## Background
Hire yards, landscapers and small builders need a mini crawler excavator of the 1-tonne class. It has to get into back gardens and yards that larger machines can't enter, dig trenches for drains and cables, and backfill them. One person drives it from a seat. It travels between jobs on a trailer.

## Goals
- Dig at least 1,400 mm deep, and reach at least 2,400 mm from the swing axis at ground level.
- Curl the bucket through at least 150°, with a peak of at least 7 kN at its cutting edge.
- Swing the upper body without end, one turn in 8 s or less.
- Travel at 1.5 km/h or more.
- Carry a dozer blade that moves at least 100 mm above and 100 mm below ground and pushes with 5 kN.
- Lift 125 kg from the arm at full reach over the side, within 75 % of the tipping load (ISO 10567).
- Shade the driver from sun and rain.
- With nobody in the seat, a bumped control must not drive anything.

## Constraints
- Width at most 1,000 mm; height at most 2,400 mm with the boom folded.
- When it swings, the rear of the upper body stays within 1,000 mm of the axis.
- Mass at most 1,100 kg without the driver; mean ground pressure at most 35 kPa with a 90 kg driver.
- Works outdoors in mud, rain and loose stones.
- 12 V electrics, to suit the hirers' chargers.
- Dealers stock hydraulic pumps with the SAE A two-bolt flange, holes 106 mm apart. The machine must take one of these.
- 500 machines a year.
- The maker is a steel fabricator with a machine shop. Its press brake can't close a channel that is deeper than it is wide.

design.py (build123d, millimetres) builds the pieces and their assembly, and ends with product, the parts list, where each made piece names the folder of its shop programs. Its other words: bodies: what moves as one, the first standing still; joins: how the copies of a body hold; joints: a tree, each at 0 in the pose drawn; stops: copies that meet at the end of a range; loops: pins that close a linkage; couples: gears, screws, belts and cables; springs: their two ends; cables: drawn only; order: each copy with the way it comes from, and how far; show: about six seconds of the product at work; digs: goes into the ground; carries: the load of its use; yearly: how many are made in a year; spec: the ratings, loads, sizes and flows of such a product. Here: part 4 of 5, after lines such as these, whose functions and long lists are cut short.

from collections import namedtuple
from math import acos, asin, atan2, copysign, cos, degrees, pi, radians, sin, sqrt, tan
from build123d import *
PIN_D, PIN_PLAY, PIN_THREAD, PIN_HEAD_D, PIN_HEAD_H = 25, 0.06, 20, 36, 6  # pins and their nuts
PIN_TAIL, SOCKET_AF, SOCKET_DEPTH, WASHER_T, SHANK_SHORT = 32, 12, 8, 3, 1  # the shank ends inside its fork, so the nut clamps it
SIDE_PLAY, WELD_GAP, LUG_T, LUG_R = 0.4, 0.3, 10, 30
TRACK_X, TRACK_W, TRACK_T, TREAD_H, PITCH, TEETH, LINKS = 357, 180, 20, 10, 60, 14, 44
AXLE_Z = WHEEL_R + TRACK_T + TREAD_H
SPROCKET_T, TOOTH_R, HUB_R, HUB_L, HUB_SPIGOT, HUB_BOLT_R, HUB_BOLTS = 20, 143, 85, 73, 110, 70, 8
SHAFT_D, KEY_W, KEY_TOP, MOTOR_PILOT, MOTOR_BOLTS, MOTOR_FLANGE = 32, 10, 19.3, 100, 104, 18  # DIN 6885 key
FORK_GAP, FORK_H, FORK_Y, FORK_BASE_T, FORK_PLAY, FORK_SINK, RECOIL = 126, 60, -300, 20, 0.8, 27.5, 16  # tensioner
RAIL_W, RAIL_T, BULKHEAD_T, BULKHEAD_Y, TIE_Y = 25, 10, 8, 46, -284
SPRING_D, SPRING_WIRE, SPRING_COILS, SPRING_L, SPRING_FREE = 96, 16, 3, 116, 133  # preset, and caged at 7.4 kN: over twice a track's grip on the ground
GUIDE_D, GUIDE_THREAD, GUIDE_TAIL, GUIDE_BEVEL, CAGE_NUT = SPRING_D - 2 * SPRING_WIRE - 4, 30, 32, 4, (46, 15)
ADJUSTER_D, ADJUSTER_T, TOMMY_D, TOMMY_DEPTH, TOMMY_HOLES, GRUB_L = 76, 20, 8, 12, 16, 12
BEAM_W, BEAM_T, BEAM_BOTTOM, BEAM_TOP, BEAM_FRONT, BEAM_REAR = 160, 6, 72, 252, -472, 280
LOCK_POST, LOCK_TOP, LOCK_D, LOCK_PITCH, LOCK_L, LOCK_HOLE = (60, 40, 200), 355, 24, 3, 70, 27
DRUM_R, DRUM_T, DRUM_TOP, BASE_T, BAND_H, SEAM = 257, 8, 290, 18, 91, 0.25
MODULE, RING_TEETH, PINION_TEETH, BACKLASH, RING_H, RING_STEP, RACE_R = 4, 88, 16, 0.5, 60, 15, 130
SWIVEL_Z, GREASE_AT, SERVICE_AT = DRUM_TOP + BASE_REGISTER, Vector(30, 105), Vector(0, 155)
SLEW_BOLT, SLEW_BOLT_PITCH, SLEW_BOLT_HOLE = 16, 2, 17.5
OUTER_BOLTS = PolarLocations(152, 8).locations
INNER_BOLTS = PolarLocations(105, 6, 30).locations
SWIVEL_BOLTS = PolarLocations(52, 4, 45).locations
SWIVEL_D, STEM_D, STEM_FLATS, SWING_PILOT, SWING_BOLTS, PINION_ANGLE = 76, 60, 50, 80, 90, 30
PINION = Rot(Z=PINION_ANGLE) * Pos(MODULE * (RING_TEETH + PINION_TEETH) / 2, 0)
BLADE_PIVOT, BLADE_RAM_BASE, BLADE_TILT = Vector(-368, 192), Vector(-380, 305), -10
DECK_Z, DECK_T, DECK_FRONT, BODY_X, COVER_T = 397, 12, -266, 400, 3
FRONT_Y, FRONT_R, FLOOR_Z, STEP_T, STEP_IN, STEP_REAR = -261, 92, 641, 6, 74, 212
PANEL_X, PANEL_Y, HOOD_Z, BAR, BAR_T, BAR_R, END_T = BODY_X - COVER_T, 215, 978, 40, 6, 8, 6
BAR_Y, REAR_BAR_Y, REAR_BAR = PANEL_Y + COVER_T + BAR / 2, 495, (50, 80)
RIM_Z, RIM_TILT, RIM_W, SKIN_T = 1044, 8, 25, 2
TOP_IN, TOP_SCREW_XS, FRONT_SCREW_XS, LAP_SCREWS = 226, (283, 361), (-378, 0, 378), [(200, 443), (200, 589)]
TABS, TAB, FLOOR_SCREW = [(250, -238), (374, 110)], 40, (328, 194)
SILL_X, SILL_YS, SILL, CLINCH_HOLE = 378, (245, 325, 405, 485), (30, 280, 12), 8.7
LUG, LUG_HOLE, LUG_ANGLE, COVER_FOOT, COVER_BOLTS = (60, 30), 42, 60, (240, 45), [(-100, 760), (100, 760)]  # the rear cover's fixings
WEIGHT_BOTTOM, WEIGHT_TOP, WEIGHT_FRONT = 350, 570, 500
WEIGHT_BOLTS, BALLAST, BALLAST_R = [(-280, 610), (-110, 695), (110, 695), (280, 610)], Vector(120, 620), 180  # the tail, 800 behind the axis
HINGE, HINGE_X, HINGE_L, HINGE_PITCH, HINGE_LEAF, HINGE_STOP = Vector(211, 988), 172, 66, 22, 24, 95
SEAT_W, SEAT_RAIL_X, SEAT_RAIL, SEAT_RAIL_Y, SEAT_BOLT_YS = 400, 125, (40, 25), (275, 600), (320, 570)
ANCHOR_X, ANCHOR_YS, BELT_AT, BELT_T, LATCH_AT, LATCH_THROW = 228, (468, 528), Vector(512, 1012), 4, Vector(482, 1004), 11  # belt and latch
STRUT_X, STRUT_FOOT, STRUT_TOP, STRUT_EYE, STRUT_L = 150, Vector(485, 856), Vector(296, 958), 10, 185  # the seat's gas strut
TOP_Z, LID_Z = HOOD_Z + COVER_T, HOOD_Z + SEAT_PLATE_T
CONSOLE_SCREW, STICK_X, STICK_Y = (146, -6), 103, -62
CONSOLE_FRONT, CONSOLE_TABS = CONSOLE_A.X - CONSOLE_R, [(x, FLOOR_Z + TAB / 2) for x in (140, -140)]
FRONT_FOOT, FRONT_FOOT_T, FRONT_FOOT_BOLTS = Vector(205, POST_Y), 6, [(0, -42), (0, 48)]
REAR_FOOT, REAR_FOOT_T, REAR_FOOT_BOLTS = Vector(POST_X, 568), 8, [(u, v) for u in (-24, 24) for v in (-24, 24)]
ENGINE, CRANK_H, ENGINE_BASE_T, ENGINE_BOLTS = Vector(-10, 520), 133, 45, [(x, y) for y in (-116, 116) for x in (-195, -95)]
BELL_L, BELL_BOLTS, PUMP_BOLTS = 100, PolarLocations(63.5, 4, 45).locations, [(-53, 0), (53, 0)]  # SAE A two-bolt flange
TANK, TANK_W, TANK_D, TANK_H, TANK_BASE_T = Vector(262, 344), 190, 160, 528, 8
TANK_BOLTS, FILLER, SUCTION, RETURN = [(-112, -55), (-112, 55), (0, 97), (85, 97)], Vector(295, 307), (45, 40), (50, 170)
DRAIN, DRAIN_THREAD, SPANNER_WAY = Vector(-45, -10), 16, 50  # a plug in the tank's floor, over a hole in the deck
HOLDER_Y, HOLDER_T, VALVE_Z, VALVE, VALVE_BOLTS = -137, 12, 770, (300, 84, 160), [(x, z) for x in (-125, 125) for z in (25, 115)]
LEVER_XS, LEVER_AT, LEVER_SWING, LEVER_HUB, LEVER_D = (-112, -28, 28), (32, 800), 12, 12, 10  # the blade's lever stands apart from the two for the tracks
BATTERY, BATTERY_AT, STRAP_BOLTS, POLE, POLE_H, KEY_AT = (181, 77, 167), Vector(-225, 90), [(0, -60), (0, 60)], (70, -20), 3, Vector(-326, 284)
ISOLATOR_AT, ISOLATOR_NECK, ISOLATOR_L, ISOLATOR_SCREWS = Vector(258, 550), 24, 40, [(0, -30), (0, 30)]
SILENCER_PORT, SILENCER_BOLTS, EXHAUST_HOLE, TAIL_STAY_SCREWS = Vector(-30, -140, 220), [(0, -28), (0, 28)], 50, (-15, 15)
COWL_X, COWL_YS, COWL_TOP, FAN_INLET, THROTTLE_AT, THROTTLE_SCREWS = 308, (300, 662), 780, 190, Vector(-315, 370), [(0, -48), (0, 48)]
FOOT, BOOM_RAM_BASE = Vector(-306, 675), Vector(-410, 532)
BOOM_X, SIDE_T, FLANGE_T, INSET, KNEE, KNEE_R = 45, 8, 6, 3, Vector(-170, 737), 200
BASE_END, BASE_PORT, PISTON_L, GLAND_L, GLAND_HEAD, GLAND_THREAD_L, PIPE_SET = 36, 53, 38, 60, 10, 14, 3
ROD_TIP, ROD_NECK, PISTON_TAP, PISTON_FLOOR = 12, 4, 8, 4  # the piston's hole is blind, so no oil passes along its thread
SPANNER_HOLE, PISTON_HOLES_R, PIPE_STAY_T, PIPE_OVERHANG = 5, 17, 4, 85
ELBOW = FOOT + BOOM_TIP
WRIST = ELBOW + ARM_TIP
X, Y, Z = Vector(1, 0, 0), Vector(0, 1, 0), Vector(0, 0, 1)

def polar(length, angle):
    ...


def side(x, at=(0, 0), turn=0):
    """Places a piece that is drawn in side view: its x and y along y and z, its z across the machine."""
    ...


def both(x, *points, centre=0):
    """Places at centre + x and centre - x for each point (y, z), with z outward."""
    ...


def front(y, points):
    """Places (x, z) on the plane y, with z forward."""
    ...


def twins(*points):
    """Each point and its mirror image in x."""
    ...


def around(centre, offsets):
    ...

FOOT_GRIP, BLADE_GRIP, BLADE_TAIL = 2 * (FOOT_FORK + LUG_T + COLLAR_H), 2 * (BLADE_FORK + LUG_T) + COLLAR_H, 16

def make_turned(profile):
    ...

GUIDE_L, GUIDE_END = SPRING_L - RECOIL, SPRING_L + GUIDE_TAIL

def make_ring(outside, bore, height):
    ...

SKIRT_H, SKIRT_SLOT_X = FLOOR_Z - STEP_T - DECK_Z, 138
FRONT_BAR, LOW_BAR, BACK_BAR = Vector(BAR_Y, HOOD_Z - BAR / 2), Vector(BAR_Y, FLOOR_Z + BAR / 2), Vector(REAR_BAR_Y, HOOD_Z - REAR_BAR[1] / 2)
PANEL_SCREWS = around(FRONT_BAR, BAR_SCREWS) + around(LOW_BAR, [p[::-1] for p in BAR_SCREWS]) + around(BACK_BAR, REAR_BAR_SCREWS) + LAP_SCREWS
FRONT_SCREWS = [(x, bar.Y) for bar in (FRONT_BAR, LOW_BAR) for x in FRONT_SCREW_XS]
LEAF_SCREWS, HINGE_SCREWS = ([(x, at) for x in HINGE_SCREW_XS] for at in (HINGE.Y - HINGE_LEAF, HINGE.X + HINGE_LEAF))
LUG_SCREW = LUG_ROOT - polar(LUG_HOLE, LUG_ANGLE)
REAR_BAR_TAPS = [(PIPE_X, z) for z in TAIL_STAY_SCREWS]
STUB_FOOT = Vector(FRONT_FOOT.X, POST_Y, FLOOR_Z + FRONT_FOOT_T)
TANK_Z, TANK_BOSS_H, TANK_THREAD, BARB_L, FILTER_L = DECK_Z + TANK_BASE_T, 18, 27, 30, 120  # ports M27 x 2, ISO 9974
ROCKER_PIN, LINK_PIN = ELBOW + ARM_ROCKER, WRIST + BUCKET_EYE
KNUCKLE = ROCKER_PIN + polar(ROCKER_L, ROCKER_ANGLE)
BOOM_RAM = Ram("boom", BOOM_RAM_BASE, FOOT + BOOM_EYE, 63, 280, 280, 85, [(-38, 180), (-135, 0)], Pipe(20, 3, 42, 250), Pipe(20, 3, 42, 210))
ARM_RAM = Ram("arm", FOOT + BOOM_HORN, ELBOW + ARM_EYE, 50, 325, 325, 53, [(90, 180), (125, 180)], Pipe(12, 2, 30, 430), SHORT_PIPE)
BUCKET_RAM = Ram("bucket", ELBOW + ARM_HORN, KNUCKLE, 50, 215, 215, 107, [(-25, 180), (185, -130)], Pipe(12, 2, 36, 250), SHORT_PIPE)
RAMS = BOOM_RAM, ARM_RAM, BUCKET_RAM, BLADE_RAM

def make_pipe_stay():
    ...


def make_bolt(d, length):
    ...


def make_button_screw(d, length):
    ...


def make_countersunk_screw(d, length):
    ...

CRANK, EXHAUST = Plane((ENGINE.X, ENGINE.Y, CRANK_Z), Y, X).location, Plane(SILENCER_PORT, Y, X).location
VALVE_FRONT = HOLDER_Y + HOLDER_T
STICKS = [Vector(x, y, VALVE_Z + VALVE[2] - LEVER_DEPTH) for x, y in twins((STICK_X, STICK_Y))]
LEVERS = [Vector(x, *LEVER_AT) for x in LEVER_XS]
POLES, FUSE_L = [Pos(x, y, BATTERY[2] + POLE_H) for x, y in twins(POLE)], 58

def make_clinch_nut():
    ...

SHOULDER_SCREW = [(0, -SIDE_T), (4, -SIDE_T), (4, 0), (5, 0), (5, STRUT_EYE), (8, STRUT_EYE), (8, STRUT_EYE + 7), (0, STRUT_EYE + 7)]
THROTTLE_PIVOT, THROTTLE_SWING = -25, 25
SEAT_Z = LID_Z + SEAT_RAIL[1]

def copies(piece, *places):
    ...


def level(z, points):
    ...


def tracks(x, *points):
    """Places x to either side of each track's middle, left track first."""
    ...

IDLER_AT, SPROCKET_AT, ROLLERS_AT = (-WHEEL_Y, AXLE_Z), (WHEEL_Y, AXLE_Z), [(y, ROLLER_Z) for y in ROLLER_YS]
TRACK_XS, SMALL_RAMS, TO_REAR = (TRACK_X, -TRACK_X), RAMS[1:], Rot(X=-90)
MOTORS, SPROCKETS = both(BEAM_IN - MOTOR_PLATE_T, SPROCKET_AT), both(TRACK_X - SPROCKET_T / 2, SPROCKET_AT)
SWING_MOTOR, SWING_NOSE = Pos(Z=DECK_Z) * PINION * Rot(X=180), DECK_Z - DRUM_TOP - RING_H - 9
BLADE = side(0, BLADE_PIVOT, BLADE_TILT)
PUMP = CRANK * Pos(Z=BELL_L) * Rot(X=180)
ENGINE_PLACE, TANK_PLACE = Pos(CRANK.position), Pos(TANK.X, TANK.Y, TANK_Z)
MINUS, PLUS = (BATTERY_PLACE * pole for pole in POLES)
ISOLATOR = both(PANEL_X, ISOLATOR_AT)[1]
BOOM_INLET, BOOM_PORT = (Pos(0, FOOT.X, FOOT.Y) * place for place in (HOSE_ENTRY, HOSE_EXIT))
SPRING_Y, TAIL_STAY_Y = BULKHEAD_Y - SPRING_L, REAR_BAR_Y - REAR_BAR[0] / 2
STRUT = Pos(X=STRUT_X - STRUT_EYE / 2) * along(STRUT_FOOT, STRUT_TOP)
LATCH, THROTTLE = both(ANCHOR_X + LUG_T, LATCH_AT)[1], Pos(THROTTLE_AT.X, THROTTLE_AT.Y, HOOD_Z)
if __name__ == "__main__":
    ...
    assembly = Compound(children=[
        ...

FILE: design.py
        *copies(make_pipe_stay(), [ram.place * ram.port_places[0] * Pos(Z=ram.long.run - PIPE_OVERHANG) for ram in (ARM_RAM, BUCKET_RAM)]),  # Pipe stay
        *copies(make_ring(16, 8, 16), [end for ram in SMALL_RAMS for end in ram.pipe_ends]),  # Nipple
        # Bolts and screws
        *copies(make_bolt(12, 25), tracks(BEAM_W / 2, *ROLLERS_AT)),  # Axle bolt, thread lock
        *copies(make_countersunk_screw(12, 25), tracks(FORK_GAP / 2 + LUG_T - (FORK_SINK - 2.24 * 12) / 2, IDLER_AT)),  # Fork screw, thread lock
        *copies(make_bolt(12, 35), [at * p * Rot(X=180) for at in SPROCKETS for p in PolarLocations(HUB_BOLT_R, HUB_BOLTS).locations]),  # Sprocket bolt, thread lock
        *copies(make_bolt(12, 30), [at * p * Pos(Z=-MOTOR_FLANGE) * Rot(X=180) for at, pitch in [*zip(MOTORS, [MOTOR_BOLTS] * 2), (SWING_MOTOR * Rot(Z=45), SWING_BOLTS)]
                                    for p in GridLocations(pitch, pitch, 2, 2).locations]),  # Motor bolt, thread lock

        *copies(make_bolt(SLEW_BOLT, 80), [Pos(Z=DRUM_TOP + RING_H) * p for p in OUTER_BOLTS], [Pos(Z=DECK_Z) * p for p in INNER_BOLTS]),  # Slewing bolt, thread lock
        *copies(make_bolt(12, 35), level(DECK_Z, WEIGHT_BOLTS)),  # Weight bolt, thread lock
        *copies(make_bolt(10, 30), [ENGINE_PLACE * p for p in level(15 - CRANK_H, ENGINE_BOLTS)], [PUMP * p * Rot(X=180) for p in level(-14, PUMP_BOLTS)]),  # Engine bolt, thread lock
        *copies(make_bolt(8, 20), [Pos(Z=SWIVEL_Z + 8) * p for p in SWIVEL_BOLTS], [CRANK * Pos(Z=8) * p for p in BELL_BOLTS],
                front(HOLDER_Y, around(Vector(0, VALVE_Z), VALVE_BOLTS)), level(TANK_Z, around(TANK, TANK_BOLTS)),
                [p * Rot(X=180) for p in level(DECK_Z - DECK_T, twins(*TABS))],
                [ENGINE_PLACE * EXHAUST * p for p in level(SIDE_T, SILENCER_BOLTS)], level(WEIGHT_TOP + SIDE_T, COVER_BOLTS)),  # Bolt, thread lock
        *copies(make_bolt(10, 30), [p * Rot(X=180) for p in level(DECK_Z - DECK_T, twins(*[(SILL_X, y) for y in SILL_YS]))]),  # Sill bolt, thread lock
        *copies(make_bolt(12, 16), both(ANCHOR_X + LUG_T + BELT_T, BELT_AT)),  # Belt bolt, thread lock
        *copies(make_turned(SHOULDER_SCREW), [side(STRUT_X, at) * Rot(X=180) for at in (STRUT_FOOT, STRUT_TOP)]),  # Strut screw, thread lock
        *copies(make_button_screw(8, 12), level(TOP_Z, twins(LUG_SCREW))),  # Hood screw, thread lock
        *copies(make_bolt(8, 16), level(DECK_Z + COVER_T, around(BATTERY_AT, STRAP_BOLTS))),  # Strap bolt, thread lock
        *copies(make_bolt(8, 40), [p * Rot(X=180) for p in level(HOOD_Z, twins(*[(SEAT_RAIL_X, y) for y in SEAT_BOLT_YS]))]),  # Seat bolt, thread lock
        *copies(make_button_screw(8, 20), level(STUB_FOOT.Z, twins(*around(FRONT_FOOT, FRONT_FOOT_BOLTS))),
                level(TOP_Z + REAR_FOOT_T, twins(*around(REAR_FOOT, REAR_FOOT_BOLTS)))),  # Canopy screw, thread lock
        *copies(make_button_screw(8, 10), front(CONSOLE_FRONT, CONSOLE_TABS)),  # Console screw, thread lock
        *copies(make_button_screw(6, 10), both(BODY_X, *PANEL_SCREWS)),  # Panel screw, thread lock
        *copies(make_button_screw(6, 10), front(TAIL_STAY_Y - COVER_T, around(Vector(0, BACK_BAR.Y), REAR_BAR_TAPS)), level(TOP_Z, around(THROTTLE_AT, THROTTLE_SCREWS)),
                front(PANEL_Y, FRONT_SCREWS), level(FLOOR_Z + SKIN_T, twins(CONSOLE_SCREW)), level(FLOOR_Z + COVER_T, twins(FLOOR_SCREW)),
                level(TOP_Z, twins(*[(x, BAR_Y) for x in TOP_SCREW_XS])), [ISOLATOR * p for p in level(COVER_T, ISOLATOR_SCREWS)]),  # Cover screw, thread lock
        *copies(make_button_screw(6, 12), front(PANEL_Y - COVER_T, LEAF_SCREWS)),  # Leaf screw, thread lock
        *copies(make_button_screw(6, 10), level(LID_Z + COVER_T, HINGE_SCREWS)),  # Hinge screw, thread lock
        *copies(make_button_screw(6, 10), MINUS, PLUS * Pos(Z=3)),  # Terminal screw, thread lock
        *copies(make_clinch_nut(), [p * Rot(X=180) for p in both(PANEL_X - COVER_T, *LAP_SCREWS)]),  # Clinch nut
    ])


# ---------------------------------------------------------------- the product
def locked(name):
    """Every bolt and screw is set with thread lock, as the machine shakes."""
    return name + ", thread lock" * name.lower().endswith(("bolt", "screw"))


def n(name, first=1, last=None, step=1):
    """The names of a run of copies."""
    return [f"{locked(name)}-{k}" for k in range(first, (last or first) + 1, step)]


def nuts(first, last=None):
    """The washers and nuts on a run of pins."""
    return n("Pin washer", first, last) + n("Lock nut", first, last)


def ones(*names):
    return [f"{name}-1" for name in names]


def made(material, finish, *names):
    return {name: {"folder": name.lower().replace(" ", "_"), "material": material, "finish": finish} for name in names}


def bought(what, finish, grams, material="steel", **more):
    return {"bought": what, "finish": finish, "grams": grams, "material": material, **more}


def thread(male, d, z0, z1, pitch=None, places=(Pos(),)):
    pitch = pitch or {8: 1.25, 10: 1.5, 12: 1.75, 20: 2.5}[d]
    return [{"male": male, "d": d, "pitch": pitch, "from": (p * Pos(Z=z0)).position, "to": (p * Pos(Z=z1)).position} for p in places]


def weld(first, *others):
    return [[first, other, "weld"] for group in others for other in ([group] if isinstance(group, str) else group)]


def each(how, firsts, seconds):
    return [[a, b, how] for a, b in zip(firsts, seconds)]


def doubled(names):
    return [name for name in names for _ in range(2)]


def put(names, way=Z, travel=300):
    return {"put": [names] if isinstance(names, str) else names, "from": way, "travel": travel}


def steer(names, *path):
    return {"put": names, "path": list(path)}


def put_sides(name, first, last, travel=100):
    """Odd copies come from the left, even ones from the right."""
    return [put(n(name, first, last, 2), X, travel), put(n(name, first + 1, last, 2), -X, travel)]


def group(name, *steps):
    return {"group": name, "steps": list(steps)}


def across(point, x=0):
    """A point (y, z) in side view, in the machine."""
    return Vector(x, *tuple(point)[:2])


def hinge(moves, on, at, axis=X, **more):
    return {"name": moves, "type": "hinge", "on": on, "moves": moves, "at": at, "axis": axis, **more}


WHITE, GREY, DARK, ZINC, BRIGHT, STOVE = "white paint", "light grey paint", "grey paint", "zinc steel", "steel", "black paint"
S235, S355, DC01, C45, CRMO = "mild steel S235", "structural steel S355", "steel DC01", "steel C45", "alloy steel 42CrMo4"
PORT_THREAD = thread(True, TANK_THREAD, 0, -16, 2)
TRAVEL_MOTOR = "orbital hydraulic wheel motor 250 cm3, keyed shaft 32"
SWING_UNIT = "orbital hydraulic swing motor 315 cm3 with cross-port reliefs 10 MPa and hardened pinion m4 z16"  # 10.4 rpm at the house
SLEWING, SWIVEL = "slewing ball bearing, hardened external teeth m4 z88, grease port in the inner ring", "hydraulic rotary union, 6 passages"
ENGINE_UNIT, PUMP_UNIT = "petrol engine 7 kW 3000 rpm, 12 V starter and alternator", "gear pump 6 cm3, SAE A flange"
RELIEF_MPA, PORT_RELIEF_MPA = 16, 25
VALVE_UNIT = (f"hand-lever control valve, 7 spring-centred spools, relief {RELIEF_MPA} MPa, "
              f"port reliefs {PORT_RELIEF_MPA} MPa with make-up checks on the 8 cylinder ports, 12 V unloading solenoid")
HINGE_UNIT = "steel butt hinge 66"
STRUT_UNIT, LATCH_UNIT = "damped gas strut 400 N, 8/18, stroke 119, eyes 10", "spring-loaded indexing plunger M12, pin 6"
THROTTLE_UNIT = "hand throttle lever with friction discs and bowden cable"
PIECES = {
    **made(S235, WHITE, "Left beam half", "Right beam half", "Gusset", "Rail", "Beam tie", "Slew drum", "Blade arm", "Dust band",
           "Valve holder", "Engine base", "Bracket web", "Tank shell", "Tank wall", "Tank lid", "Tank base", "Tank boss",
           "Battery strap", "Seat plate", "Top crossbar", "Low crossbar", "Rear crossbar", "Bar end", "Rear bar end", "Canopy ear",
           "Sill bar", "Lug", "Cover foot", "Latch keeper"),
    **made(S235, STOVE, "Tail pipe", "Pipe flange", "Tail stay"),  # heat-resistant silicone paint
    **made(S355, WHITE, "Bulkhead", "Cross tube", "Belt anchor", "Motor plate", "Slew base", "Blade lug", "Lock post", "Frame ram lug", "Tapped collar", "Blade rib", "Blade web", "Blade sleeve",
           "Mouldboard", "Blade ram lug", "Deck", "Seat ring", "Bracket plate", "Long collar", "Collar stay", "Collar", "Short collar"),

    **made(S355, WHITE, "Boom side", "Boom back", "Boom belly", "Boom cheek", "Boom sleeve", "Arm side", "Arm front", "Arm back", "Lifting eye",
           "Arm stay", "Arm socket", "Arm collar", "Sleeve", "Rocker", "Link plate", "Link sleeve", "Bucket shell", "Bucket tube", "Bucket side",
           "Side bar", "Bucket ear", "Boom barrel", "Arm barrel", "Bucket barrel", "Blade barrel", "Boom cylinder base", "Bucket cylinder base",
           "Cylinder base", "Eye"),
    **made(S235, WHITE, "Skirt", "Step", "Tab", "Floor post", "Left canopy frame", "Right canopy frame", "Stub", "Canopy stay", "Front foot", "Rear foot",
           "Boom long pipe", "Arm long pipe", "Bucket long pipe", "Blade long pipe", "Boom short pipe", "Short pipe", "Pipe stay"),
    **made(DC01, WHITE, "Left side panel", "Right side panel", "Rear cover", "Rim", "Front panel", "Floor plate", "Left top cover",
           "Right top cover", "Console front", "Console back", "Left console side", "Right console side", "Roof", "Air cowl"),
    **made("wear steel 450 HB", WHITE, "Blade edge", "Bucket lip", "Sprocket"),
    **made("aluminium 6061-T6", GREY, "Seat rail"),
    **made(C45, GREY, "Roller"),
    **made("ductile iron", GREY, "Hub", "Idler"),
    **made("cast iron", WHITE, "Counterweight"),
    **made("ductile iron", BRIGHT, "Boom piston", "Piston"),
    **made("ductile iron", WHITE, "Boom gland", "Gland"),
    **made(C45, ZINC, "Roller axle", "Idler axle"),
    **made(CRMO, ZINC, "Ram pin", "Pivot pin", "Foot pin", "Blade pin", "Lock pin"),
    **made(S355, ZINC, "Fork leg", "Fork base", "Tension screw", "Spacer", "Spring seat", "Spring guide", "Adjusting nut"),
    **made(C45, "chrome", "Boom rod", "Arm rod", "Bucket rod", "Blade rod"),
    **made("spring steel", DARK, "Recoil spring"),
    "Track": bought("rubber track 180 x 60 x 44, steel cored", "#55585c rubber", 30000, "rubber"),
    "Travel motor": bought(TRAVEL_MOTOR, DARK, 14000),
    "Travel motor shaft": bought(TRAVEL_MOTOR, BRIGHT, 1000, threads=thread(True, PIN_THREAD, HUB_L + 33, HUB_L + 3)),
    "Swing motor": bought(SWING_UNIT, DARK, 13000),
    "Swing pinion": bought(SWING_UNIT, BRIGHT, 2000),
    "Slewing outer ring": bought(SLEWING, BRIGHT, 20000),
    "Slewing inner ring": bought(SLEWING, BRIGHT, 15000, threads=thread(False, SLEW_BOLT, RING_STEP + RING_H, RING_STEP, SLEW_BOLT_PITCH, INNER_BOLTS)),
    "Swivel body": bought(SWIVEL, DARK, 3500),
    "Swivel stem": bought(SWIVEL, BRIGHT, 4000),
    "Engine": bought(ENGINE_UNIT, DARK, 36000, "aluminium",
                     threads=thread(False, 8, 0, -16, places=[side(0) * p for p in BELL_BOLTS] + [EXHAUST * Pos(p) for p in SILENCER_BOLTS])),
    "Throttle housing": bought(THROTTLE_UNIT, DARK, 150, "zinc", threads=thread(False, 6, 0, -10, 1, level(0, THROTTLE_SCREWS))),
    "Throttle lever": bought(THROTTLE_UNIT, "grey plastic", 80),
    "Crankshaft": bought(ENGINE_UNIT, BRIGHT, 350),
    "Coupling": bought("flexible jaw coupling 56, keyed bores 25 and 19", BRIGHT, 800),
    "Bell housing": bought("bell housing, engine flange 127 to SAE A", "aluminium", 1200, "aluminium",
                           threads=thread(False, 10, BELL_L, BELL_L - 24, places=level(0, PUMP_BOLTS))),
    "Pump": bought(PUMP_UNIT, DARK, 3500, "cast iron"),
    "Pump shaft": bought(PUMP_UNIT, BRIGHT, 200),
    "Valve": bought(VALVE_UNIT, DARK, 18000, "cast iron", threads=thread(False, 8, 0, -18, places=front(VALVE_FRONT, around(Vector(0, VALVE_Z), VALVE_BOLTS)))),

    "Joystick": bought(VALVE_UNIT, "grey plastic", 300),
    "Lever": bought(VALVE_UNIT, "grey plastic", 200),
    "Suction strainer": bought("screw-in suction strainer 125 um, M27 x 2 with NBR seal, barb for 19 hose", ZINC, 200, threads=PORT_THREAD),
    "Return filter": bought("in-line return filter 25 um with bypass, 40 L/min, M27 x 2 with NBR seal, barb for 19 hose", ZINC, 500, "aluminium", threads=PORT_THREAD),
    "Drain plug": bought("magnetic drain plug M16 x 1.5 with NBR seal", ZINC, 40, threads=thread(True, DRAIN_THREAD, 0, -TANK_BASE_T, 1.5)),
    "Grease nipple": bought("grease nipple DIN 71412 M6", ZINC, 4, threads=thread(True, 6, 0, -6, 1)),
    "Service plug": bought("rubber blanking plug for hole 45", "black rubber", 25, "rubber NBR"),
    "Filler cap": bought("filler breather with dipstick M27 x 2", "black plastic", 60, "PA6", threads=PORT_THREAD),
    "Battery": bought("AGM starter battery 12 V 18 Ah, M6 terminals", "black plastic", 5500, "PP", threads=thread(False, 6, 0, -12, 1, POLES)),
    "Battery pad": bought("self-adhesive EPDM strip 30 x 8, 60 long", "black rubber", 17, "rubber EPDM"),
    "Fuse block": bought("terminal fuse block with cover, 100 A to the starter and 15 A to the key", "black plastic", 70, "PA6"),
    "Isolator": bought("battery isolator switch 12 V 250 A, removable key, M8 studs, M6 inserts", "black plastic", 150, "PA6",
                       threads=thread(False, 6, 0, -10, 1, level(0, ISOLATOR_SCREWS))),
    "Grommet": bought("open grommet for hole 45, wall 5 to 6", "black rubber", 10, "rubber NBR"),
    "Latch body": bought(LATCH_UNIT, ZINC, 25, threads=thread(True, 12, 0, -LUG_T)),
    "Latch pin": bought(LATCH_UNIT, ZINC, 20),
    "Strut tube": bought(STRUT_UNIT, DARK, 150),
    "Strut rod": bought(STRUT_UNIT, "chrome", 80),
    locked("Strut screw"): bought("shoulder screw 10 x 10, M8", ZINC, 20, threads=thread(True, 8, 0, -SIDE_T)),
    "Belt end": bought("static lap belt ISO 6683, buckle end and tongue end", DARK, 250),
    "Cage nut": bought("thin nut ISO 8675 M30 x 1.5, set with thread lock", ZINC, 110, threads=thread(False, GUIDE_THREAD, 0, CAGE_NUT[1], 1.5)),
    "Grub": bought("set screw ISO 4026 M6 x 12", ZINC, 2, threads=thread(True, 6, 0, 1 - GRUB_L, 1)),
    "Dirt seal": bought("metal-cased NBR shaft seal 26 x 47 x 7 with dust lip", "black rubber", 14, "rubber NBR"),
    "Key switch": bought("key switch 12 V 30 A, off-run-start", "black plastic", 90, "zinc", threads=thread(True, PIN_THREAD, 0, -40, 1.5)),
    "Seat": bought("vinyl machine seat with seat switch 12 V 5 A", "#b4b7bb plastic", 7000,
                   threads=thread(False, 8, 0, 16, places=[Plane((y, SEAT_Z, x), z_dir=Y).location for y in SEAT_BOLT_YS for x in (SEAT_RAIL_X, -SEAT_RAIL_X)])),
    "Hinge fixed leaf": bought(HINGE_UNIT, ZINC, 60),
    "Hinge moving leaf": bought(HINGE_UNIT, ZINC, 60),
    "Bush": bought("graphite-plugged bush ISO 4379 25 x 32 x 20, CuZn25Al5", "bronze", 48, "brass"),
    "Eye bush": bought("graphite-plugged bush ISO 4379 25 x 32 x 40, CuZn25Al5", "bronze", 96, "brass"),
    "Boom piston seal": bought("double-acting NBR piston seal with back-up rings 63 x 55 x 6", "black rubber", 6, "rubber NBR"),
    "Piston seal": bought("double-acting NBR piston seal with back-up rings 50 x 42 x 6", "black rubber", 5, "rubber NBR"),
    "Rod seal": bought("polyurethane U-ring rod seal 30 x 38 x 6, 40 MPa", "black rubber", 3, "TPU"),
    "Boom back-up ring": bought("NBR 90 back-up ring for O-ring 60 x 3", "black rubber", 0.8, "rubber NBR"),
    "Back-up ring": bought("NBR 90 back-up ring for O-ring 47 x 3", "black rubber", 0.6, "rubber NBR"),
    "Wiper": bought("metal-cased NBR wiper 30 x 38 x 6", "black rubber", 3, "rubber NBR"),
    "Nipple": bought("weld nipple M16 x 1.5 for 12 mm tube", "blackened steel", 20),
    **{locked(name): {"bought": size, **({"finish": ZINC} if "screw" in name else {})} for name, size in {
        "Boom O-ring": "ORING 60x3", "O-ring": "ORING 47x3", "Bearing inner ring": "BEARING 6204", "Bearing outer ring": "BEARING 6204",
        "Hub washer": "ISO7089 M20", "Lock nut": "ISO7040 M20", "Key switch nut": "ISO4035 M20x1.5", "Axle bolt": "ISO4017 M12x25",
        "Sprocket bolt": "ISO4017 M12x35", "Motor bolt": "ISO4017 M12x30", "Weight bolt": "ISO4017 M12x35", "Slewing bolt": "ISO4017 M16x80",
        "Engine bolt": "ISO4017 M10x30", "Bolt": "ISO4017 M8x20", "Seat bolt": "ISO4017 M8x40", "Canopy screw": "ISO7380 M8x20",
        "Panel screw": "ISO7380 M6x10", "Cover screw": "ISO7380 M6x10", "Hinge screw": "ISO7380 M6x10", "Leaf screw": "ISO7380 M6x12",
        "Terminal screw": "ISO7380 M6x10", "Console screw": "ISO7380 M8x10", "Strap bolt": "ISO4017 M8x16", "Fork screw": "ISO10642 M12x25",
        "Clinch nut": "CLINCH M6", "Pin washer": "ISO7089 M20", "Sill bolt": "ISO4017 M10x30", "Belt bolt": "ISO4017 M12x16",
        "Hood screw": "ISO7380 M8x12"}.items()},
}
PIECES["Blade pin"]["threads"] = thread(True, PIN_THREAD, -BLADE_GRIP - BLADE_TAIL, -BLADE_GRIP - WASHER_T)  # set with thread lock
PIECES["Tapped collar"]["threads"] = thread(False, PIN_THREAD, 0, BLADE_TAIL)
PIECES["Lock pin"]["threads"] = thread(True, LOCK_D, -LOCK_L, -4, LOCK_PITCH)  # no thread lock, as it comes out for the trailer
PIECES["Lock post"]["threads"] = thread(False, LOCK_D, -LOCK_L - 2, 0, LOCK_PITCH)
PIECES["Spring guide"]["threads"] = thread(True, GUIDE_THREAD, GUIDE_END, SPRING_L + 4, 1.5)

BODIES = {"frame": n("Cross tube", 1, 2)}
JOINS, JOINTS, LOOPS, STOPS, COUPLES, SPRINGS, ORDER = [], [], [], [], [], [], []

# The cylinders: the piston stops at base and gland, and both piston and gland are set with thread lock
RAM_PARTS = [("Boom cylinder base-1", "Boom piston-1", "Boom gland-1", "Boom piston seal-1", "Boom O-ring-1", "Boom back-up ring-1", "Boom short pipe-1", []),
             *[(base, f"Piston-{k}", f"Gland-{k}", f"Piston seal-{k}", f"O-ring-{k}", f"Back-up ring-{k}", f"Short pipe-{k}", n("Nipple", 2 * k - 1, 2 * k))
               for k, base in enumerate(["Cylinder base-1", "Bucket cylinder base-1", "Cylinder base-2"], 1)]]
RAM_ENDS = [("upper", "boom"), ("boom", "arm"), ("arm", "rocker"), ("frame", "blade")]
for k, (ram, (base, piston, gland, seal, ring, back_up, short, nipples), (on, works)) in enumerate(zip(RAMS, RAM_PARTS, RAM_ENDS), 1):
    barrel, rod, long = ones(*(f"{ram.name.title()} {kind}" for kind in ("barrel", "rod", "long pipe")))
    eyes, bushes, seals = n("Eye", 2 * k - 1, 2 * k), n("Eye bush", 2 * k - 1, 2 * k), n("Rod seal", k) + n("Wiper", k)
    axis, head, stays = ram.place.z_axis.direction, GLAND_L - GLAND_HEAD, n("Pipe stay", k - 1) * (ram in (ARM_RAM, BUCKET_RAM))
    ports = [(ram.place * p).x_axis.direction for p in ram.port_places]
    for copy, threads in ((rod, thread(True, ram.rod_end.d, ROD_TIP, PISTON_L - ROD_NECK, ram.rod_end.pitch)),
                          (piston, thread(False, ram.rod_end.d, PISTON_L, PISTON_TAP, ram.rod_end.pitch)),
                          (gland, thread(True, ram.thread, head - GLAND_THREAD_L, head - 3, 1.5)),
                          (barrel, thread(False, ram.thread, ram.gland_at + head, ram.gland_at + head - GLAND_THREAD_L, 1.5))):
        PIECES[copy.rpartition("-")[0]]["threads"] = threads
    BODIES[f"{ram.name} barrel"] = [barrel, base, gland, ring, back_up, long, short, eyes[0], bushes[0], *seals, *nipples, *stays]
    BODIES[f"{ram.name} rod"] = [rod, piston, seal, eyes[1], bushes[1]]
    JOINS += weld(barrel, base, long, short, stays) + weld(long, stays) + each("weld", [base, rod, long, short], eyes + nipples)
    JOINS += each("press", eyes + [gland], bushes + seals[1:])
    JOINTS += [hinge(f"{ram.name} barrel", on, across(ram.base)),
               {"name": f"{ram.name} cylinder", "type": "slide", "on": f"{ram.name} barrel", "moves": f"{ram.name} rod", "at": across(ram.base),
                "axis": axis, "range": [-ram.out, ram.stroke - ram.out], "holds_by": [seal, barrel]}]  # not by friction, but by the oil that seal and valve trap
    LOOPS += [{"between": [f"{ram.name} rod", works], "at": across(ram.tip), "axis": X}]
    STOPS += [{"joint": f"{ram.name} cylinder", "at": at, "between": [piston, end]} for at, end in ((-ram.out, base), (ram.stroke - ram.out, gland))]
    ORDER += [group(f"{ram.name} gland", put(gland), *[put(lip, axis, 40) for lip in seals],  # the rod seal is folded to go in
                    put(back_up, -axis, 70), put(ring, -axis, 70)),
              group(f"{ram.name} piston", put(piston), put(seal, axis, 40)),
              group(f"{ram.name} rod", put(rod), put(eyes[1], axis, 60), put(bushes[1], X, 60), put(f"@{ram.name} gland", -axis, 500),
                    put(f"@{ram.name} piston", -axis, 60)),
              group(f"{ram.name} cylinder", put(barrel), put(base, -axis, 120), put(eyes[0], -axis, 60), put(short, ports[1], 80),
                    *[put(pipe, ports[0], 80) for pipe in (*stays, long)],
                    *[put(nipple, end.z_axis.direction, 20) for nipple, end in zip(nipples, ram.pipe_ends)], put(bushes[0], X, 60),
                    put(f"@{ram.name} rod", axis, 500))]

# The wheels: axle and inner rings stand, wheel and outer rings turn
WHEELS = [(f"roller {k}", f"Roller-{k}", f"Roller axle-{k}", "frame", across(ROLLERS_AT[(k - 1) % 2], TRACK_XS[k > 2])) for k in range(1, 5)]
WHEELS += [(f"idler {k}", f"Idler-{k}", f"Idler axle-{k}", f"fork {k}", across(IDLER_AT, x)) for k, x in enumerate(TRACK_XS, 1)]
for k, (name, wheel, axle, on, at) in enumerate(WHEELS, 1):
    inner, outer = n("Bearing inner ring", 2 * k - 1, 2 * k), n("Bearing outer ring", 2 * k - 1, 2 * k)
    seals, spacers = n("Dirt seal", 2 * k - 1, 2 * k), n("Spacer", 2 * k - 1, 2 * k)
    BODIES[name] = [wheel, *outer, *seals]
    screws = n("Axle bolt", 2 * k - 1, 2 * k) if on == "frame" else n("Fork screw", 2 * k - 9, 2 * k - 8)
    BODIES.setdefault(on, []).extend([axle, *inner, *screws, *spacers])
    JOINS += each("press", [wheel] * 4, outer + seals) + each("glue", [axle] * 2, spacers)  # retaining compound, which also seals the spacer's bore
    JOINTS += [hinge(name, on, at)]
    ORDER += [group(name, put(wheel), put([inner[0], outer[0]], X, 60), put(axle, -X, 160), put([inner[1], outer[1]], -X, 60),
                    *put_sides("Spacer", 2 * k - 1, 2 * k, 30), *put_sides("Dirt seal", 2 * k - 1, 2 * k, 30))]

# Each side of the undercarriage. The cage nut holds the recoil spring squeezed on its guide, so the idler yields only to a stone.
# The tension screw slides in that guide, and the adjusting nut sets the track's sag; it is drawn as set, fixed in the fork
for k, (x, hand) in enumerate(zip(TRACK_XS, ("left", "right")), 1):
    out, track, legs, rails, walls = X * (x / TRACK_X), f"Track-{k}", n("Fork leg", 2 * k - 1, 2 * k), n("Rail", 4 * k - 3, 4 * k), n("Beam tie", k) + n("Bulkhead", k)
    BODIES[f"{hand} sprocket"] = [f"{name}-{k}" for name in ("Sprocket", "Hub", "Hub washer", "Travel motor shaft")] + n("Lock nut", 13 + k) + n("Sprocket bolt", 8 * k - 7, 8 * k)
    BODIES[f"fork {k}"] += legs + [f"{name}-{k}" for name in ("Fork base", "Tension screw", "Spring seat", "Spring guide", "Cage nut", "Adjusting nut", "Grub")]
    halves = [f"Left beam half-{k}", f"Right beam half-{k}"]
    JOINS += weld(halves[0], halves[1], rails[:2], walls) + weld(halves[1], rails[2:], walls) + weld(halves[x > 0], f"Motor plate-{k}", n("Cross tube", 1, 2))
    JOINS += weld(f"Motor plate-{k}", "Cross tube-2") + weld(f"Fork base-{k}", legs, f"Tension screw-{k}")
    JOINS += weld(f"Spring seat-{k}", f"Spring guide-{k}") + weld(f"Gusset-{k}", halves, "Cross tube-1")
    JOINTS += [hinge(f"{hand} sprocket", "frame", across(SPROCKET_AT, x)),  # oil turns the motor, and brakes it when the valve shuts
               {"name": f"{hand} recoil", "type": "slide", "on": "frame", "moves": f"fork {k}", "at": across(IDLER_AT, x), "axis": Y, "range": [0, RECOIL]}]
    STOPS += [{"joint": f"{hand} recoil", "at": 0, "between": [f"Cage nut-{k}", walls[1]]},
              {"joint": f"{hand} recoil", "at": RECOIL, "between": [f"Spring guide-{k}", walls[1]]}]
    COUPLES += [{"follows": f"idler {k}", "drive": f"{hand} sprocket", "between": [f"Idler-{k}", f"Sprocket-{k}"], "belt": track}]  # the track runs round, turns the rollers and moves the machine, but is drawn standing
    SPRINGS += [{"copy": f"Recoil spring-{k}", "from": ["frame", (x, BULKHEAD_Y, AXLE_Z)], "to": [f"fork {k}", (x, SPRING_Y, AXLE_Z)]}]
    ORDER += [group(f"{hand} half", put(halves[1]), put(rails[2:], X)),
              group(f"{hand} beam", put(halves[0]), put(rails[:2], -X), put(walls, -X), put(f"@{hand} half", -X), put(f"Motor plate-{k}", -out)),
              group(f"spring {k}", put(f"Spring guide-{k}"), put(f"Spring seat-{k}", -Y, 20), put(f"Recoil spring-{k}", Y, 160)),
              group(f"fork {k}", put(f"Fork base-{k}"), put(f"Tension screw-{k}", Y, 50), put(legs, -Y), put(f"@idler {k}", -Y), *put_sides("Fork screw", 2 * k - 1, 2 * k),
                    put(f"Adjusting nut-{k}", Y, 160), put(f"Grub-{k}", out, 40)),
              group(f"{hand} sprocket", put(f"Hub-{k}"), put(f"Sprocket-{k}", -out, 50), put(n("Sprocket bolt", 8 * k - 7, 8 * k), -out, 50))]

BODIES.update({
    "blade": ones("Mouldboard", "Blade edge", "Blade web") + [c for name in ("Blade rib", "Blade arm", "Blade sleeve", "Blade ram lug") for c in n(name, 1, 2)]
    + n("Collar", 3, 4) + n("Bush", 1, 4) + n("Ram pin", 2) + nuts(2),
    "upper": ones("Deck", "Slewing inner ring", "Swivel stem", "Swing motor", "Seat ring", "Dust band", "Bracket web", "Valve holder", "Counterweight",
                  "Engine", "Tail pipe", "Pipe flange", "Tail stay", "Air cowl", "Cover foot", "Grease nipple", "Service plug", "Drain plug",
                  "Throttle housing", "Latch body", "Bell housing", "Pump", "Tank shell", "Tank wall", "Tank lid", "Tank base", "Suction strainer",
                  "Return filter", "Filler cap", "Valve", "Battery", "Battery strap", "Fuse block", "Isolator",
                  "Battery pad", "Key switch", "Key switch nut", "Left side panel", "Right side panel", "Rear cover", "Rim", "Front panel", "Floor plate", "Top crossbar",
                  "Low crossbar", "Rear crossbar", "Left top cover", "Right top cover", "Console front", "Console back", "Left console side",
                  "Right console side", "Left canopy frame", "Right canopy frame", "Canopy stay", "Roof")
    + [c for name, count in {"Bracket plate": 2, "Long collar": 2, "Collar stay": 2, "Engine base": 2, "Tank boss": 3, "Skirt": 2, "Step": 2, "Tab": 10, "Bar end": 4,
                             "Rear bar end": 2, "Canopy ear": 2, "Hinge fixed leaf": 2, "Stub": 2, "Front foot": 2, "Rear foot": 2, "Foot pin": 2,
                             "Weight bolt": 4, "Engine bolt": 6, "Canopy screw": 12, "Panel screw": 20, "Cover screw": 20, "Leaf screw": 6,
                             "Console screw": 2, "Strap bolt": 2, "Terminal screw": 2, "Clinch nut": 4, "Floor post": 2, "Sill bar": 2, "Sill bolt": 8,
                             "Lug": 3, "Hood screw": 2, "Belt anchor": 2, "Belt end": 2, "Belt bolt": 2, "Strut screw": 1}.items() for c in n(name, 1, count)]
    + n("Rail", 9, 10) + n("Short collar", 3, 4) + nuts(12, 13) + n("Motor bolt", 9, 12) + n("Slewing bolt", 9, 14) + n("Bolt", 5, 24),
    "pinion": ones("Swing pinion"),
    "engine shaft": ones("Crankshaft", "Coupling", "Pump shaft"),
    "seat": ones("Seat", "Seat plate", "Latch keeper") + n("Seat rail", 1, 2) + n("Hinge moving leaf", 1, 2) + n("Seat bolt", 1, 4) + n("Hinge screw", 1, 6)
    + n("Tab", 11) + n("Strut screw", 2) + n("Grommet", 8),
    "latch": n("Latch pin"), "strut tube": n("Strut tube"), "strut rod": n("Strut rod"), "throttle": n("Throttle lever"),
    "left joystick": n("Joystick", 1), "right joystick": n("Joystick", 2),
    "blade lever": n("Lever", 1), "right track lever": n("Lever", 2), "left track lever": n("Lever", 3),
    "boom": ones("Boom back", "Boom belly", "Boom sleeve", "Pivot pin") + n("Boom side", 1, 2) + n("Boom cheek", 1, 2) + n("Collar", 5, 8)
    + n("Short collar", 5, 6) + n("Bush", 5, 6) + n("Ram pin", 3, 4) + nuts(3, 4) + nuts(7) + n("Grommet", 7, 9, 2),
    "arm": ones("Arm front", "Arm back", "Lifting eye", "Arm socket") + n("Arm side", 1, 2) + n("Arm stay", 1, 3) + n("Arm collar", 1, 4)
    + n("Sleeve", 1, 3) + n("Bush", 7, 12) + n("Ram pin", 5, 6) + nuts(5, 6),
    "rocker": n("Rocker", 1, 2) + n("Short collar", 7, 10) + n("Pivot pin", 2, 3) + nuts(8, 9),
    "link": n("Link plate", 1, 2) + n("Link sleeve", 1, 2) + n("Sleeve", 4) + n("Bush", 13, 16),
    "bucket": ones("Bucket shell", "Bucket tube", "Bucket lip") + n("Bucket side", 1, 2) + n("Side bar", 1, 2) + n("Bucket ear", 1, 2)
    + n("Short collar", 11, 14) + n("Pivot pin", 4, 5) + nuts(10, 11),
})
LEVER_NAMES = "blade lever", "right track lever", "left track lever"

JOINTS += [
    hinge("blade", "frame", across(BLADE_PIVOT)),
    {**hinge("upper", "frame", Z * DRUM_TOP, Z), "name": "swing"},
    hinge("pinion", "upper", PINION.position + Z * DRUM_TOP, Z),  # oil turns the swing motor, and its reliefs brake it when the valve shuts
    hinge("engine shaft", "upper", CRANK.position),
    {**hinge("latch", "upper", LATCH.position, -X, range=[0, LATCH_THROW], holds_by="hand"), "type": "slide"},  # pulled by hand; the spring inside it is not drawn
    hinge("seat", "upper", across(HINGE), range=[0, HINGE_STOP], holds_by=ones("Strut rod", "Strut tube"), after={"latch": LATCH_THROW}),  # the strut holds it open
    hinge("strut tube", "upper", STRUT.position), {**hinge("strut rod", "strut tube", STRUT.position, STRUT.z_axis.direction), "type": "slide"},
    hinge("throttle", "upper", THROTTLE.position + Z * THROTTLE_PIVOT, range=[-THROTTLE_SWING, THROTTLE_SWING], holds_by=ones("Throttle lever", "Throttle housing")),
    # Springs inside the valve bring joysticks and levers back to the middle, and are not drawn
    *[{**hinge(f"{hand} joystick", "upper", at, Z, holds_by="hand"), "type": "ball", "range": [-LEVER_SWING, LEVER_SWING]} for hand, at in zip(("left", "right"), STICKS)],
    *[hinge(name, "upper", at, range=[-LEVER_SWING, LEVER_SWING], holds_by="hand") for name, at in zip(LEVER_NAMES, LEVERS)],
    hinge("boom", "upper", across(FOOT)), hinge("arm", "boom", across(ELBOW)), hinge("bucket", "arm", across(WRIST)),
    hinge("rocker", "arm", across(ROCKER_PIN)), hinge("link", "rocker", across(KNUCKLE)),
]
LOOPS += [{"between": ["link", "bucket"], "at": across(LINK_PIN), "axis": X},
          {"between": ["strut rod", "seat"], "at": across(STRUT_TOP, STRUT.position.X), "axis": X}]
STOPS += [{"joint": "seat", "at": 0, "between": ones("Seat plate", "Rear crossbar")},
          {"joint": "seat", "at": HINGE_STOP, "between": ones("Strut rod", "Strut tube")},
          *[{"joint": "latch", "at": at, "between": ones("Latch pin", "Latch body")} for at in (0, LATCH_THROW)]]
COUPLES += [{"follows": "swing", "drive": "pinion", "ratio": PINION_TEETH / RING_TEETH, "between": ones("Slewing outer ring", "Swing pinion")}]

# All welds are MIG; the battery's pad sticks to its strap
JOINS += [
    *weld("Cross tube-1", n("Blade lug", 1, 4), n("Frame ram lug", 1, 2), "Lock post-1"), *weld("Slew drum-1", n("Cross tube", 1, 2), n("Frame ram lug", 1, 2), "Slew base-1"),
    *each("weld", n("Blade lug", 1, 4), ["Tapped collar-1", "Short collar-1", "Short collar-2", "Tapped collar-2"]),
    *weld("Mouldboard-1", "Blade edge-1", n("Blade rib", 1, 2)), *weld("Blade web-1", n("Blade rib", 1, 2), n("Blade arm", 1, 2), n("Blade ram lug", 1, 2)),
    *weld("Blade rib-1", n("Blade ram lug", 1, 2)),
    *each("weld", n("Blade arm", 1, 2), n("Blade sleeve", 1, 2)),
    *each("weld", n("Frame ram lug", 1, 2) + n("Blade ram lug", 1, 2) + n("Boom side", 1, 2) * 2, n("Collar", 1, 8)),
    *each("weld", n("Bracket plate", 1, 2) + n("Boom cheek", 1, 2) + n("Rocker", 1, 2) * 2 + n("Bucket ear", 1, 2) * 2, n("Short collar", 3, 14)),
    *weld("Deck-1", "Seat ring-1", "Dust band-1", n("Bracket plate", 1, 2), n("Engine base", 1, 2), n("Rail", 9, 10)),
    *weld("Bracket plate-2", n("Engine base", 1, 2)), *weld("Tail pipe-1", ones("Pipe flange", "Tail stay")), *weld("Seat plate-1", "Latch keeper-1", "Tab-11"),
    *weld("Left side panel-1", "Sill bar-1"), *weld("Right side panel-1", "Sill bar-2", "Air cowl-1"), *weld("Boom sleeve-1", "Boom back-1", "Boom belly-1"),

    *[j for k in (1, 2) for j in (
        *weld(f"Bracket plate-{k}", "Bracket web-1", "Valve holder-1", f"Long collar-{k}"), *weld(f"Collar stay-{k}", "Bracket web-1", f"Long collar-{k}"),
        *weld(f"Skirt-{k}", f"Step-{k}", n("Tab", k, k + 2, 2)), *weld(f"Step-{k}", f"Floor post-{k}", n("Tab", k + 4, k + 8, 2)),
        *weld(f"Boom side-{k}", "Boom back-1", "Boom belly-1", "Boom sleeve-1", f"Boom cheek-{k}"),
        *weld(f"Arm side-{k}", ones("Arm front", "Arm back", "Arm socket"), n("Arm stay", 1, 3), n("Sleeve", 1, 3), n("Arm collar", k, k + 2, 2)),
        *weld(f"Link plate-{k}", "Sleeve-4", f"Link sleeve-{k}"),
        *weld(f"Bucket side-{k}", ones("Bucket shell", "Bucket tube", "Bucket lip"), f"Side bar-{k}"),
        *weld(f"Bucket ear-{k}", ones("Bucket shell", "Bucket tube")),
        *weld(f"Stub-{k}", f"Front foot-{k}"))],
    *weld("Arm back-1", "Lifting eye-1"), *weld("Bucket shell-1", ones("Bucket tube", "Bucket lip")),
    *weld("Tank shell-1", ones("Tank wall", "Tank lid", "Tank base", "Tank boss")),
    *weld("Tank wall-1", ones("Tank lid", "Tank base"), "Tank boss-2"), *weld("Tank lid-1", "Tank boss-3"),
    *weld("Rear cover-1", ones("Rim", "Cover foot"), n("Lug", 1, 2)), *weld("Top crossbar-1", n("Bar end", 1, 2)), *weld("Low crossbar-1", n("Bar end", 3, 4)),
    *weld("Rear crossbar-1", n("Rear bar end", 1, 2), n("Canopy ear", 1, 2), n("Belt anchor", 1, 2), "Lug-3"),
    *[j for hand in ("Left", "Right") for j in weld(f"{hand} console side-1", ones("Console front", "Console back"))],
    *weld("Console front-1", "Console back-1"),
    *[j for k, hand in enumerate(("Left", "Right"), 1) for j in weld(f"{hand} canopy frame-1", ones("Roof", "Canopy stay"), f"Stub-{k}", f"Rear foot-{k}")],
    ["Battery pad-1", "Battery strap-1", "glue"],
    *each("press", n("Skirt", 1, 2) * 2 + ones("Deck"), n("Clinch nut", 1, 4) + ones("Service plug")),
    *each("press", doubled(n("Blade sleeve", 1, 2) + ones("Boom sleeve") + n("Sleeve", 1, 4)) + n("Link sleeve", 1, 2), n("Bush", 1, 16)),
]


def pinned(pin, nut):
    return [put(pin, X, 200), *[put(copy, -X, 40) for copy in nuts(nut)]]


# Each weldment is bored and coated before anything is pressed or screwed into it; hoses and wires go in before the covers
ORDER += [
    group("blade lugs", put("Cross tube-1"), put(n("Blade lug", 1, 4) + n("Frame ram lug", 1, 2) + n("Lock post"), -Y), *put_sides("Tapped collar", 1, 2, 40),
          put("Short collar-1", -X, 40), put("Short collar-2", X, 40), *put_sides("Collar", 1, 2, 40)),
    put("@blade lugs"), put("@left beam", X), put("Cross tube-2", -X), put("@right beam", -X), put(n("Gusset", 1, 2), -Z), put("Slew drum-1"), put("Slew base-1"),
    put(n("Grommet", 1, 5, 2), -Y, 20), put(n("Grommet", 2, 6, 2), Y, 20), put("Lock pin-1", Z, 100),
    steer(["@spring 1", "@spring 2"], -Y * 40, -Z * 300), put(n("Cage nut", 1, 2), Y, 40), put(["@fork 1", "@fork 2"], -Y, 700),
    put([f"@roller {k}" for k in range(1, 5)], -Z), *put_sides("Axle bolt", 1, 8, 40),
    put(ones("Travel motor", "Travel motor shaft"), -X, 200), put(["Travel motor-2", "Travel motor shaft-2"], X, 200),
    put(n("Motor bolt", 1, 4), -X, 200), put(n("Motor bolt", 5, 8), X, 200), put("@left sprocket", X), put("@right sprocket", -X),
    *put_sides("Hub washer", 1, 2), *put_sides("Lock nut", 14, 15),
    {"put": n("Track", 1, 2), "in_place": "wound"},  # endless, and levered on over the slackened idler
    group("blade", put("Mouldboard-1"), put("Blade edge-1", -Y), put(n("Blade rib", 1, 2), Y), put("Blade web-1", BLADE.x_axis.direction),
          put(n("Blade arm", 1, 2) + n("Blade ram lug", 1, 2), BLADE.x_axis.direction),
          *put_sides("Blade sleeve", 1, 2), *put_sides("Collar", 3, 4, 40), *put_sides("Bush", 1, 4, 40)),
    put("@blade", -Y), put("Blade pin-1", -X, 120), put("Blade pin-2", X, 120), put("@blade cylinder"), *pinned("Ram pin-1", 1), *pinned("Ram pin-2", 2),
    put(ones("Swivel body", "Swivel stem")), put(n("Bolt", 1, 4)), put(ones("Slewing outer ring", "Slewing inner ring")), put(n("Slewing bolt", 1, 8)),
    group("upper frame", put("Deck-1"), put(ones("Seat ring", "Dust band"), -Z), put(n("Bracket plate", 1, 2) + n("Rail", 9, 10)), put(n("Engine base", 1, 2)),
          put(ones("Bracket web", "Valve holder")), put(n("Collar stay", 1, 2), -Y), *put_sides("Long collar", 1, 2), *put_sides("Short collar", 3, 4)),
    put("@upper frame"), put(n("Slewing bolt", 9, 14), Z, 100), put(ones("Swing motor", "Swing pinion")), put(n("Motor bolt", 9, 12)),
    put(ones("Grease nipple", "Service plug"), Z, 30),
    put("Counterweight-1", Y), put(n("Weight bolt", 1, 4)),
    group("power unit", put(ones("Engine", "Crankshaft")), put("Coupling-1", X), put("Bell housing-1", X), put(n("Bolt", 5, 8), X),
          put(ones("Pump", "Pump shaft"), X), put(n("Engine bolt", 5, 6), X)),
    put("@power unit", Z, 600), steer(n("Engine bolt", 1, 2), Z * 40, -Y * 150), steer(n("Engine bolt", 3, 4), Z * 40, Y * 60, Z * 400),
    group("tank wall", put("Tank wall-1"), put("Tank boss-2", -Y)), group("tank lid", put("Tank lid-1"), put("Tank boss-3")),  # bosses are tapped before the tank is closed
    group("tank", put("Tank shell-1"), put("Tank boss-1", Y), put("@tank wall", -Y), put("Tank base-1", -Z), put("@tank lid"),
          put("Suction strainer-1", Y), put("Drain plug-1", -Z, 20), put("Filler cap-1")),
    group("strap", put("Battery strap-1"), put("Battery pad-1", -Z)),
    put("@tank", Z, 600), put(n("Bolt", 13, 16), Z, 40), put("Battery-1"), put("@strap"), put(n("Strap bolt", 1, 2)),
    put("Fuse block-1"), put(n("Terminal screw", 1, 2)),
    put(ones("Valve") + n("Joystick", 1, 2) + n("Lever", 1, 3), Y, 100), put(n("Bolt", 9, 12), -Y),
    group("boom", put("Boom side-2"), put(ones("Boom back", "Boom belly"), X), put("Boom side-1", X), put("Boom sleeve-1", X), *put_sides("Boom cheek", 1, 2),
          *put_sides("Collar", 5, 8), *put_sides("Short collar", 5, 6), *put_sides("Bush", 5, 6), put("Grommet-7", BOOM_PORT.z_axis.direction, 20),
          put("Grommet-9", BOOM_INLET.z_axis.direction, 20)),
    group("arm", put("Arm side-2"), put(ones("Arm front", "Arm back"), X), put("Arm side-1", X), put(n("Sleeve", 1, 3) + n("Arm stay", 1, 3) + n("Arm socket"), X),
          put("Lifting eye-1", Y), *put_sides("Arm collar", 1, 4), *put_sides("Bush", 7, 12)),
    *[group(f"rocker {k}", put(f"Rocker-{k}"), put(n("Short collar", 6 + k, 8 + k, 2), way)) for k, way in ((1, X), (2, -X))],
    group("link", put("Sleeve-4"), *put_sides("Link plate", 1, 2), *put_sides("Link sleeve", 1, 2), *put_sides("Bush", 13, 16)),
    group("bucket", put("Bucket shell-1"), put("Bucket tube-1", -Y), put("Bucket lip-1", Y), put(n("Bucket ear", 1, 2), -Z - Y), *put_sides("Short collar", 11, 14),
          *put_sides("Bucket side", 1, 2), *put_sides("Side bar", 1, 2)),
    put("@boom", Z), *pinned("Foot pin-1", 12), put("@boom cylinder", -Y), *pinned("Foot pin-2", 13), *pinned("Ram pin-3", 3),
    put("@arm", -Y), *pinned("Pivot pin-1", 7), put("@arm cylinder"), *pinned("Ram pin-4", 4), *pinned("Ram pin-5", 5),
    put("@bucket cylinder", -Y - Z), *pinned("Ram pin-6", 6), put("@bucket", -Z), *pinned("Pivot pin-4", 10), put("@link", -Z), *pinned("Pivot pin-5", 11),
    put("@rocker 1", X), put("@rocker 2", -X), *pinned("Pivot pin-2", 8), *pinned("Pivot pin-3", 9),
    *[group(f"front cover {k}", put(f"Skirt-{k}"), put(n("Tab", k, k + 2, 2), -Z), put(f"Step-{k}"), put(n("Tab", k + 4, k + 6, 2) + n("Floor post", k), -Z),
            put(f"Tab-{k + 8}"), put(n("Clinch nut", k, k + 2, 2), way, 20)) for k, way in ((1, -X), (2, X))],
    put("@front cover 1", X, 400), put("@front cover 2", -X, 400), put(n("Bolt", 17, 20), -Z, 25), steer(["Return filter-1"], -Y * 74, -X * 40, Z * 500),
    put("Floor plate-1", X, 900), put(n("Cover screw", 13, 14)),
    group("side panel 1", put("Left side panel-1"), put("Sill bar-1", -X)),
    group("side panel 2", put("Right side panel-1"), put("Sill bar-2", X), put("Air cowl-1", X), put("Isolator-1", X, 60), put(n("Cover screw", 19, 20), -X, 20)),
    group("exhaust", put("Tail pipe-1"), put("Pipe flange-1", -X, 20), put("Tail stay-1", Y, 400)),
    put(["@side panel 1", "@side panel 2"], Z, 700), *[steer(n("Sill bolt", k, 8, 2), -Z * 35, way * 200) for k, way in ((1, X), (2, -X))],
    put("@exhaust", Z, 400), put(n("Bolt", 21, 22), X, 25),
    group("top crossbar", put("Top crossbar-1"), *put_sides("Bar end", 1, 2)), group("low crossbar", put("Low crossbar-1"), *put_sides("Bar end", 3, 4)),
    group("rear crossbar", put("Rear crossbar-1"), *put_sides("Rear bar end", 1, 2), put(n("Canopy ear", 1, 2), Y), put(n("Belt anchor", 1, 2)),
          put("Lug-3", -Z)),
    put(["@low crossbar", "@top crossbar"], Z, 500), put("@rear crossbar"), *put_sides("Panel screw", 1, 20), put(n("Cover screw", 1, 2), -Y, 20),
    put("Front panel-1", Z, 400), put(n("Cover screw", 5, 10), -Y, 40),
    group("switch cover", put("Right top cover-1"), put("Key switch-1"), put("Key switch nut-1", -Z),
          put(ones("Throttle housing", "Throttle lever"), -Z, 120), put(n("Cover screw", 3, 4))),
    put(["Left top cover-1", "@switch cover"]), put(n("Cover screw", 15, 18)),
    group("seat", put("Seat plate-1"), put("Latch keeper-1"), put("Tab-11", -Z), put("Grommet-8", Z, 20), put(n("Seat rail", 1, 2)), put("Seat-1"), put(n("Seat bolt", 1, 4), -Z),
          put(n("Hinge fixed leaf", 1, 2) + n("Hinge moving leaf", 1, 2), -Y), put(n("Hinge screw", 1, 6))),
    put("@seat"), put(n("Leaf screw", 1, 6), -Y, 40), put(ones("Latch body", "Latch pin"), -X, 30),
    *[steer(names, -X * 30, -Z * 90, Y * 600) for names in (ones("Strut tube", "Strut rod"), n("Strut screw", 1, 2))],
    *put_sides("Belt end", 1, 2, 20), *put_sides("Belt bolt", 1, 2, 20),
    group("canopy", put("Left canopy frame-1"), put("Canopy stay-1", -X), put("Right canopy frame-1", -X), put("Roof-1"), put(n("Stub", 1, 2), -Z),
          put(n("Front foot", 1, 2) + n("Rear foot", 1, 2), -Z)),
    put("@canopy", Z, 700), put(n("Canopy screw", 1, 4), Z, 200), *[put(screw, Z, 25) for screw in n("Canopy screw", 5, 12)],
    group("rear cover", put("Rear cover-1"), put("Rim-1"), put("Cover foot-1", Y), put(n("Lug", 1, 2), -Y)),
    put("@rear cover", Y), put(n("Bolt", 23, 24), Z, 30), steer(n("Hood screw", 1, 2), Z * 150, Y * 400),
    group("console", put("Left console side-1"), put("Console front-1", -X, 500), put("Console back-1", -X, 500), put("Right console side-1", -X)),
    steer(["@console"], Z * 500, Y * 220, X * 900), put(n("Cover screw", 11, 12), Z, 40), put(n("Console screw", 1, 2), -Y, 20),
]


# Hoses and wiring
# Unions, cable lugs, clips, and the spiral guards round the hoses at the skirts, boom foot and elbow are left out
def line(d, *stations):
    return {"d": d, "finish": "grey rubber", "through": [[body, Vector(at), Vector(way)] for body, at, way in stations]}


def from_valve(x, y):
    return "upper", (x, y, VALVE_Z), -Z


def to_ram(ram, k):
    end = ram.pipe_ends[k] * Pos(Z=0 if ram is BOOM_RAM else 16)
    return f"{ram.name} barrel", end.position, -end.z_axis.direction


def u_turn(body, end, way, offset):
    """A half circle that comes to end heading that way, from a place offset beside it."""
    r, out = offset.length / 2, offset.normalized()
    return [(body, end + (out * (1 + p.X) - way * p.Y) * r, -way * p.X - out * p.Y) for p in (polar(1, 60 * k) for k in range(4))]


def to_skirt(way):
    """From the valve, down through the step's notch, and out of the slot in a skirt, level with the boom cylinder's lower pin."""
    return from_valve(105 * way, -112), ("upper", (112 * way, -112, FLOOR_Z), -Z), ("upper", (SKIRT_SLOT_X * way, FRONT_Y, DECK_Z + SKIRT_H / 2), -Y)


def in_boom(x, *stations):
    return [("boom", across(FOOT + Vector(at), x), way) for at, way in stations]
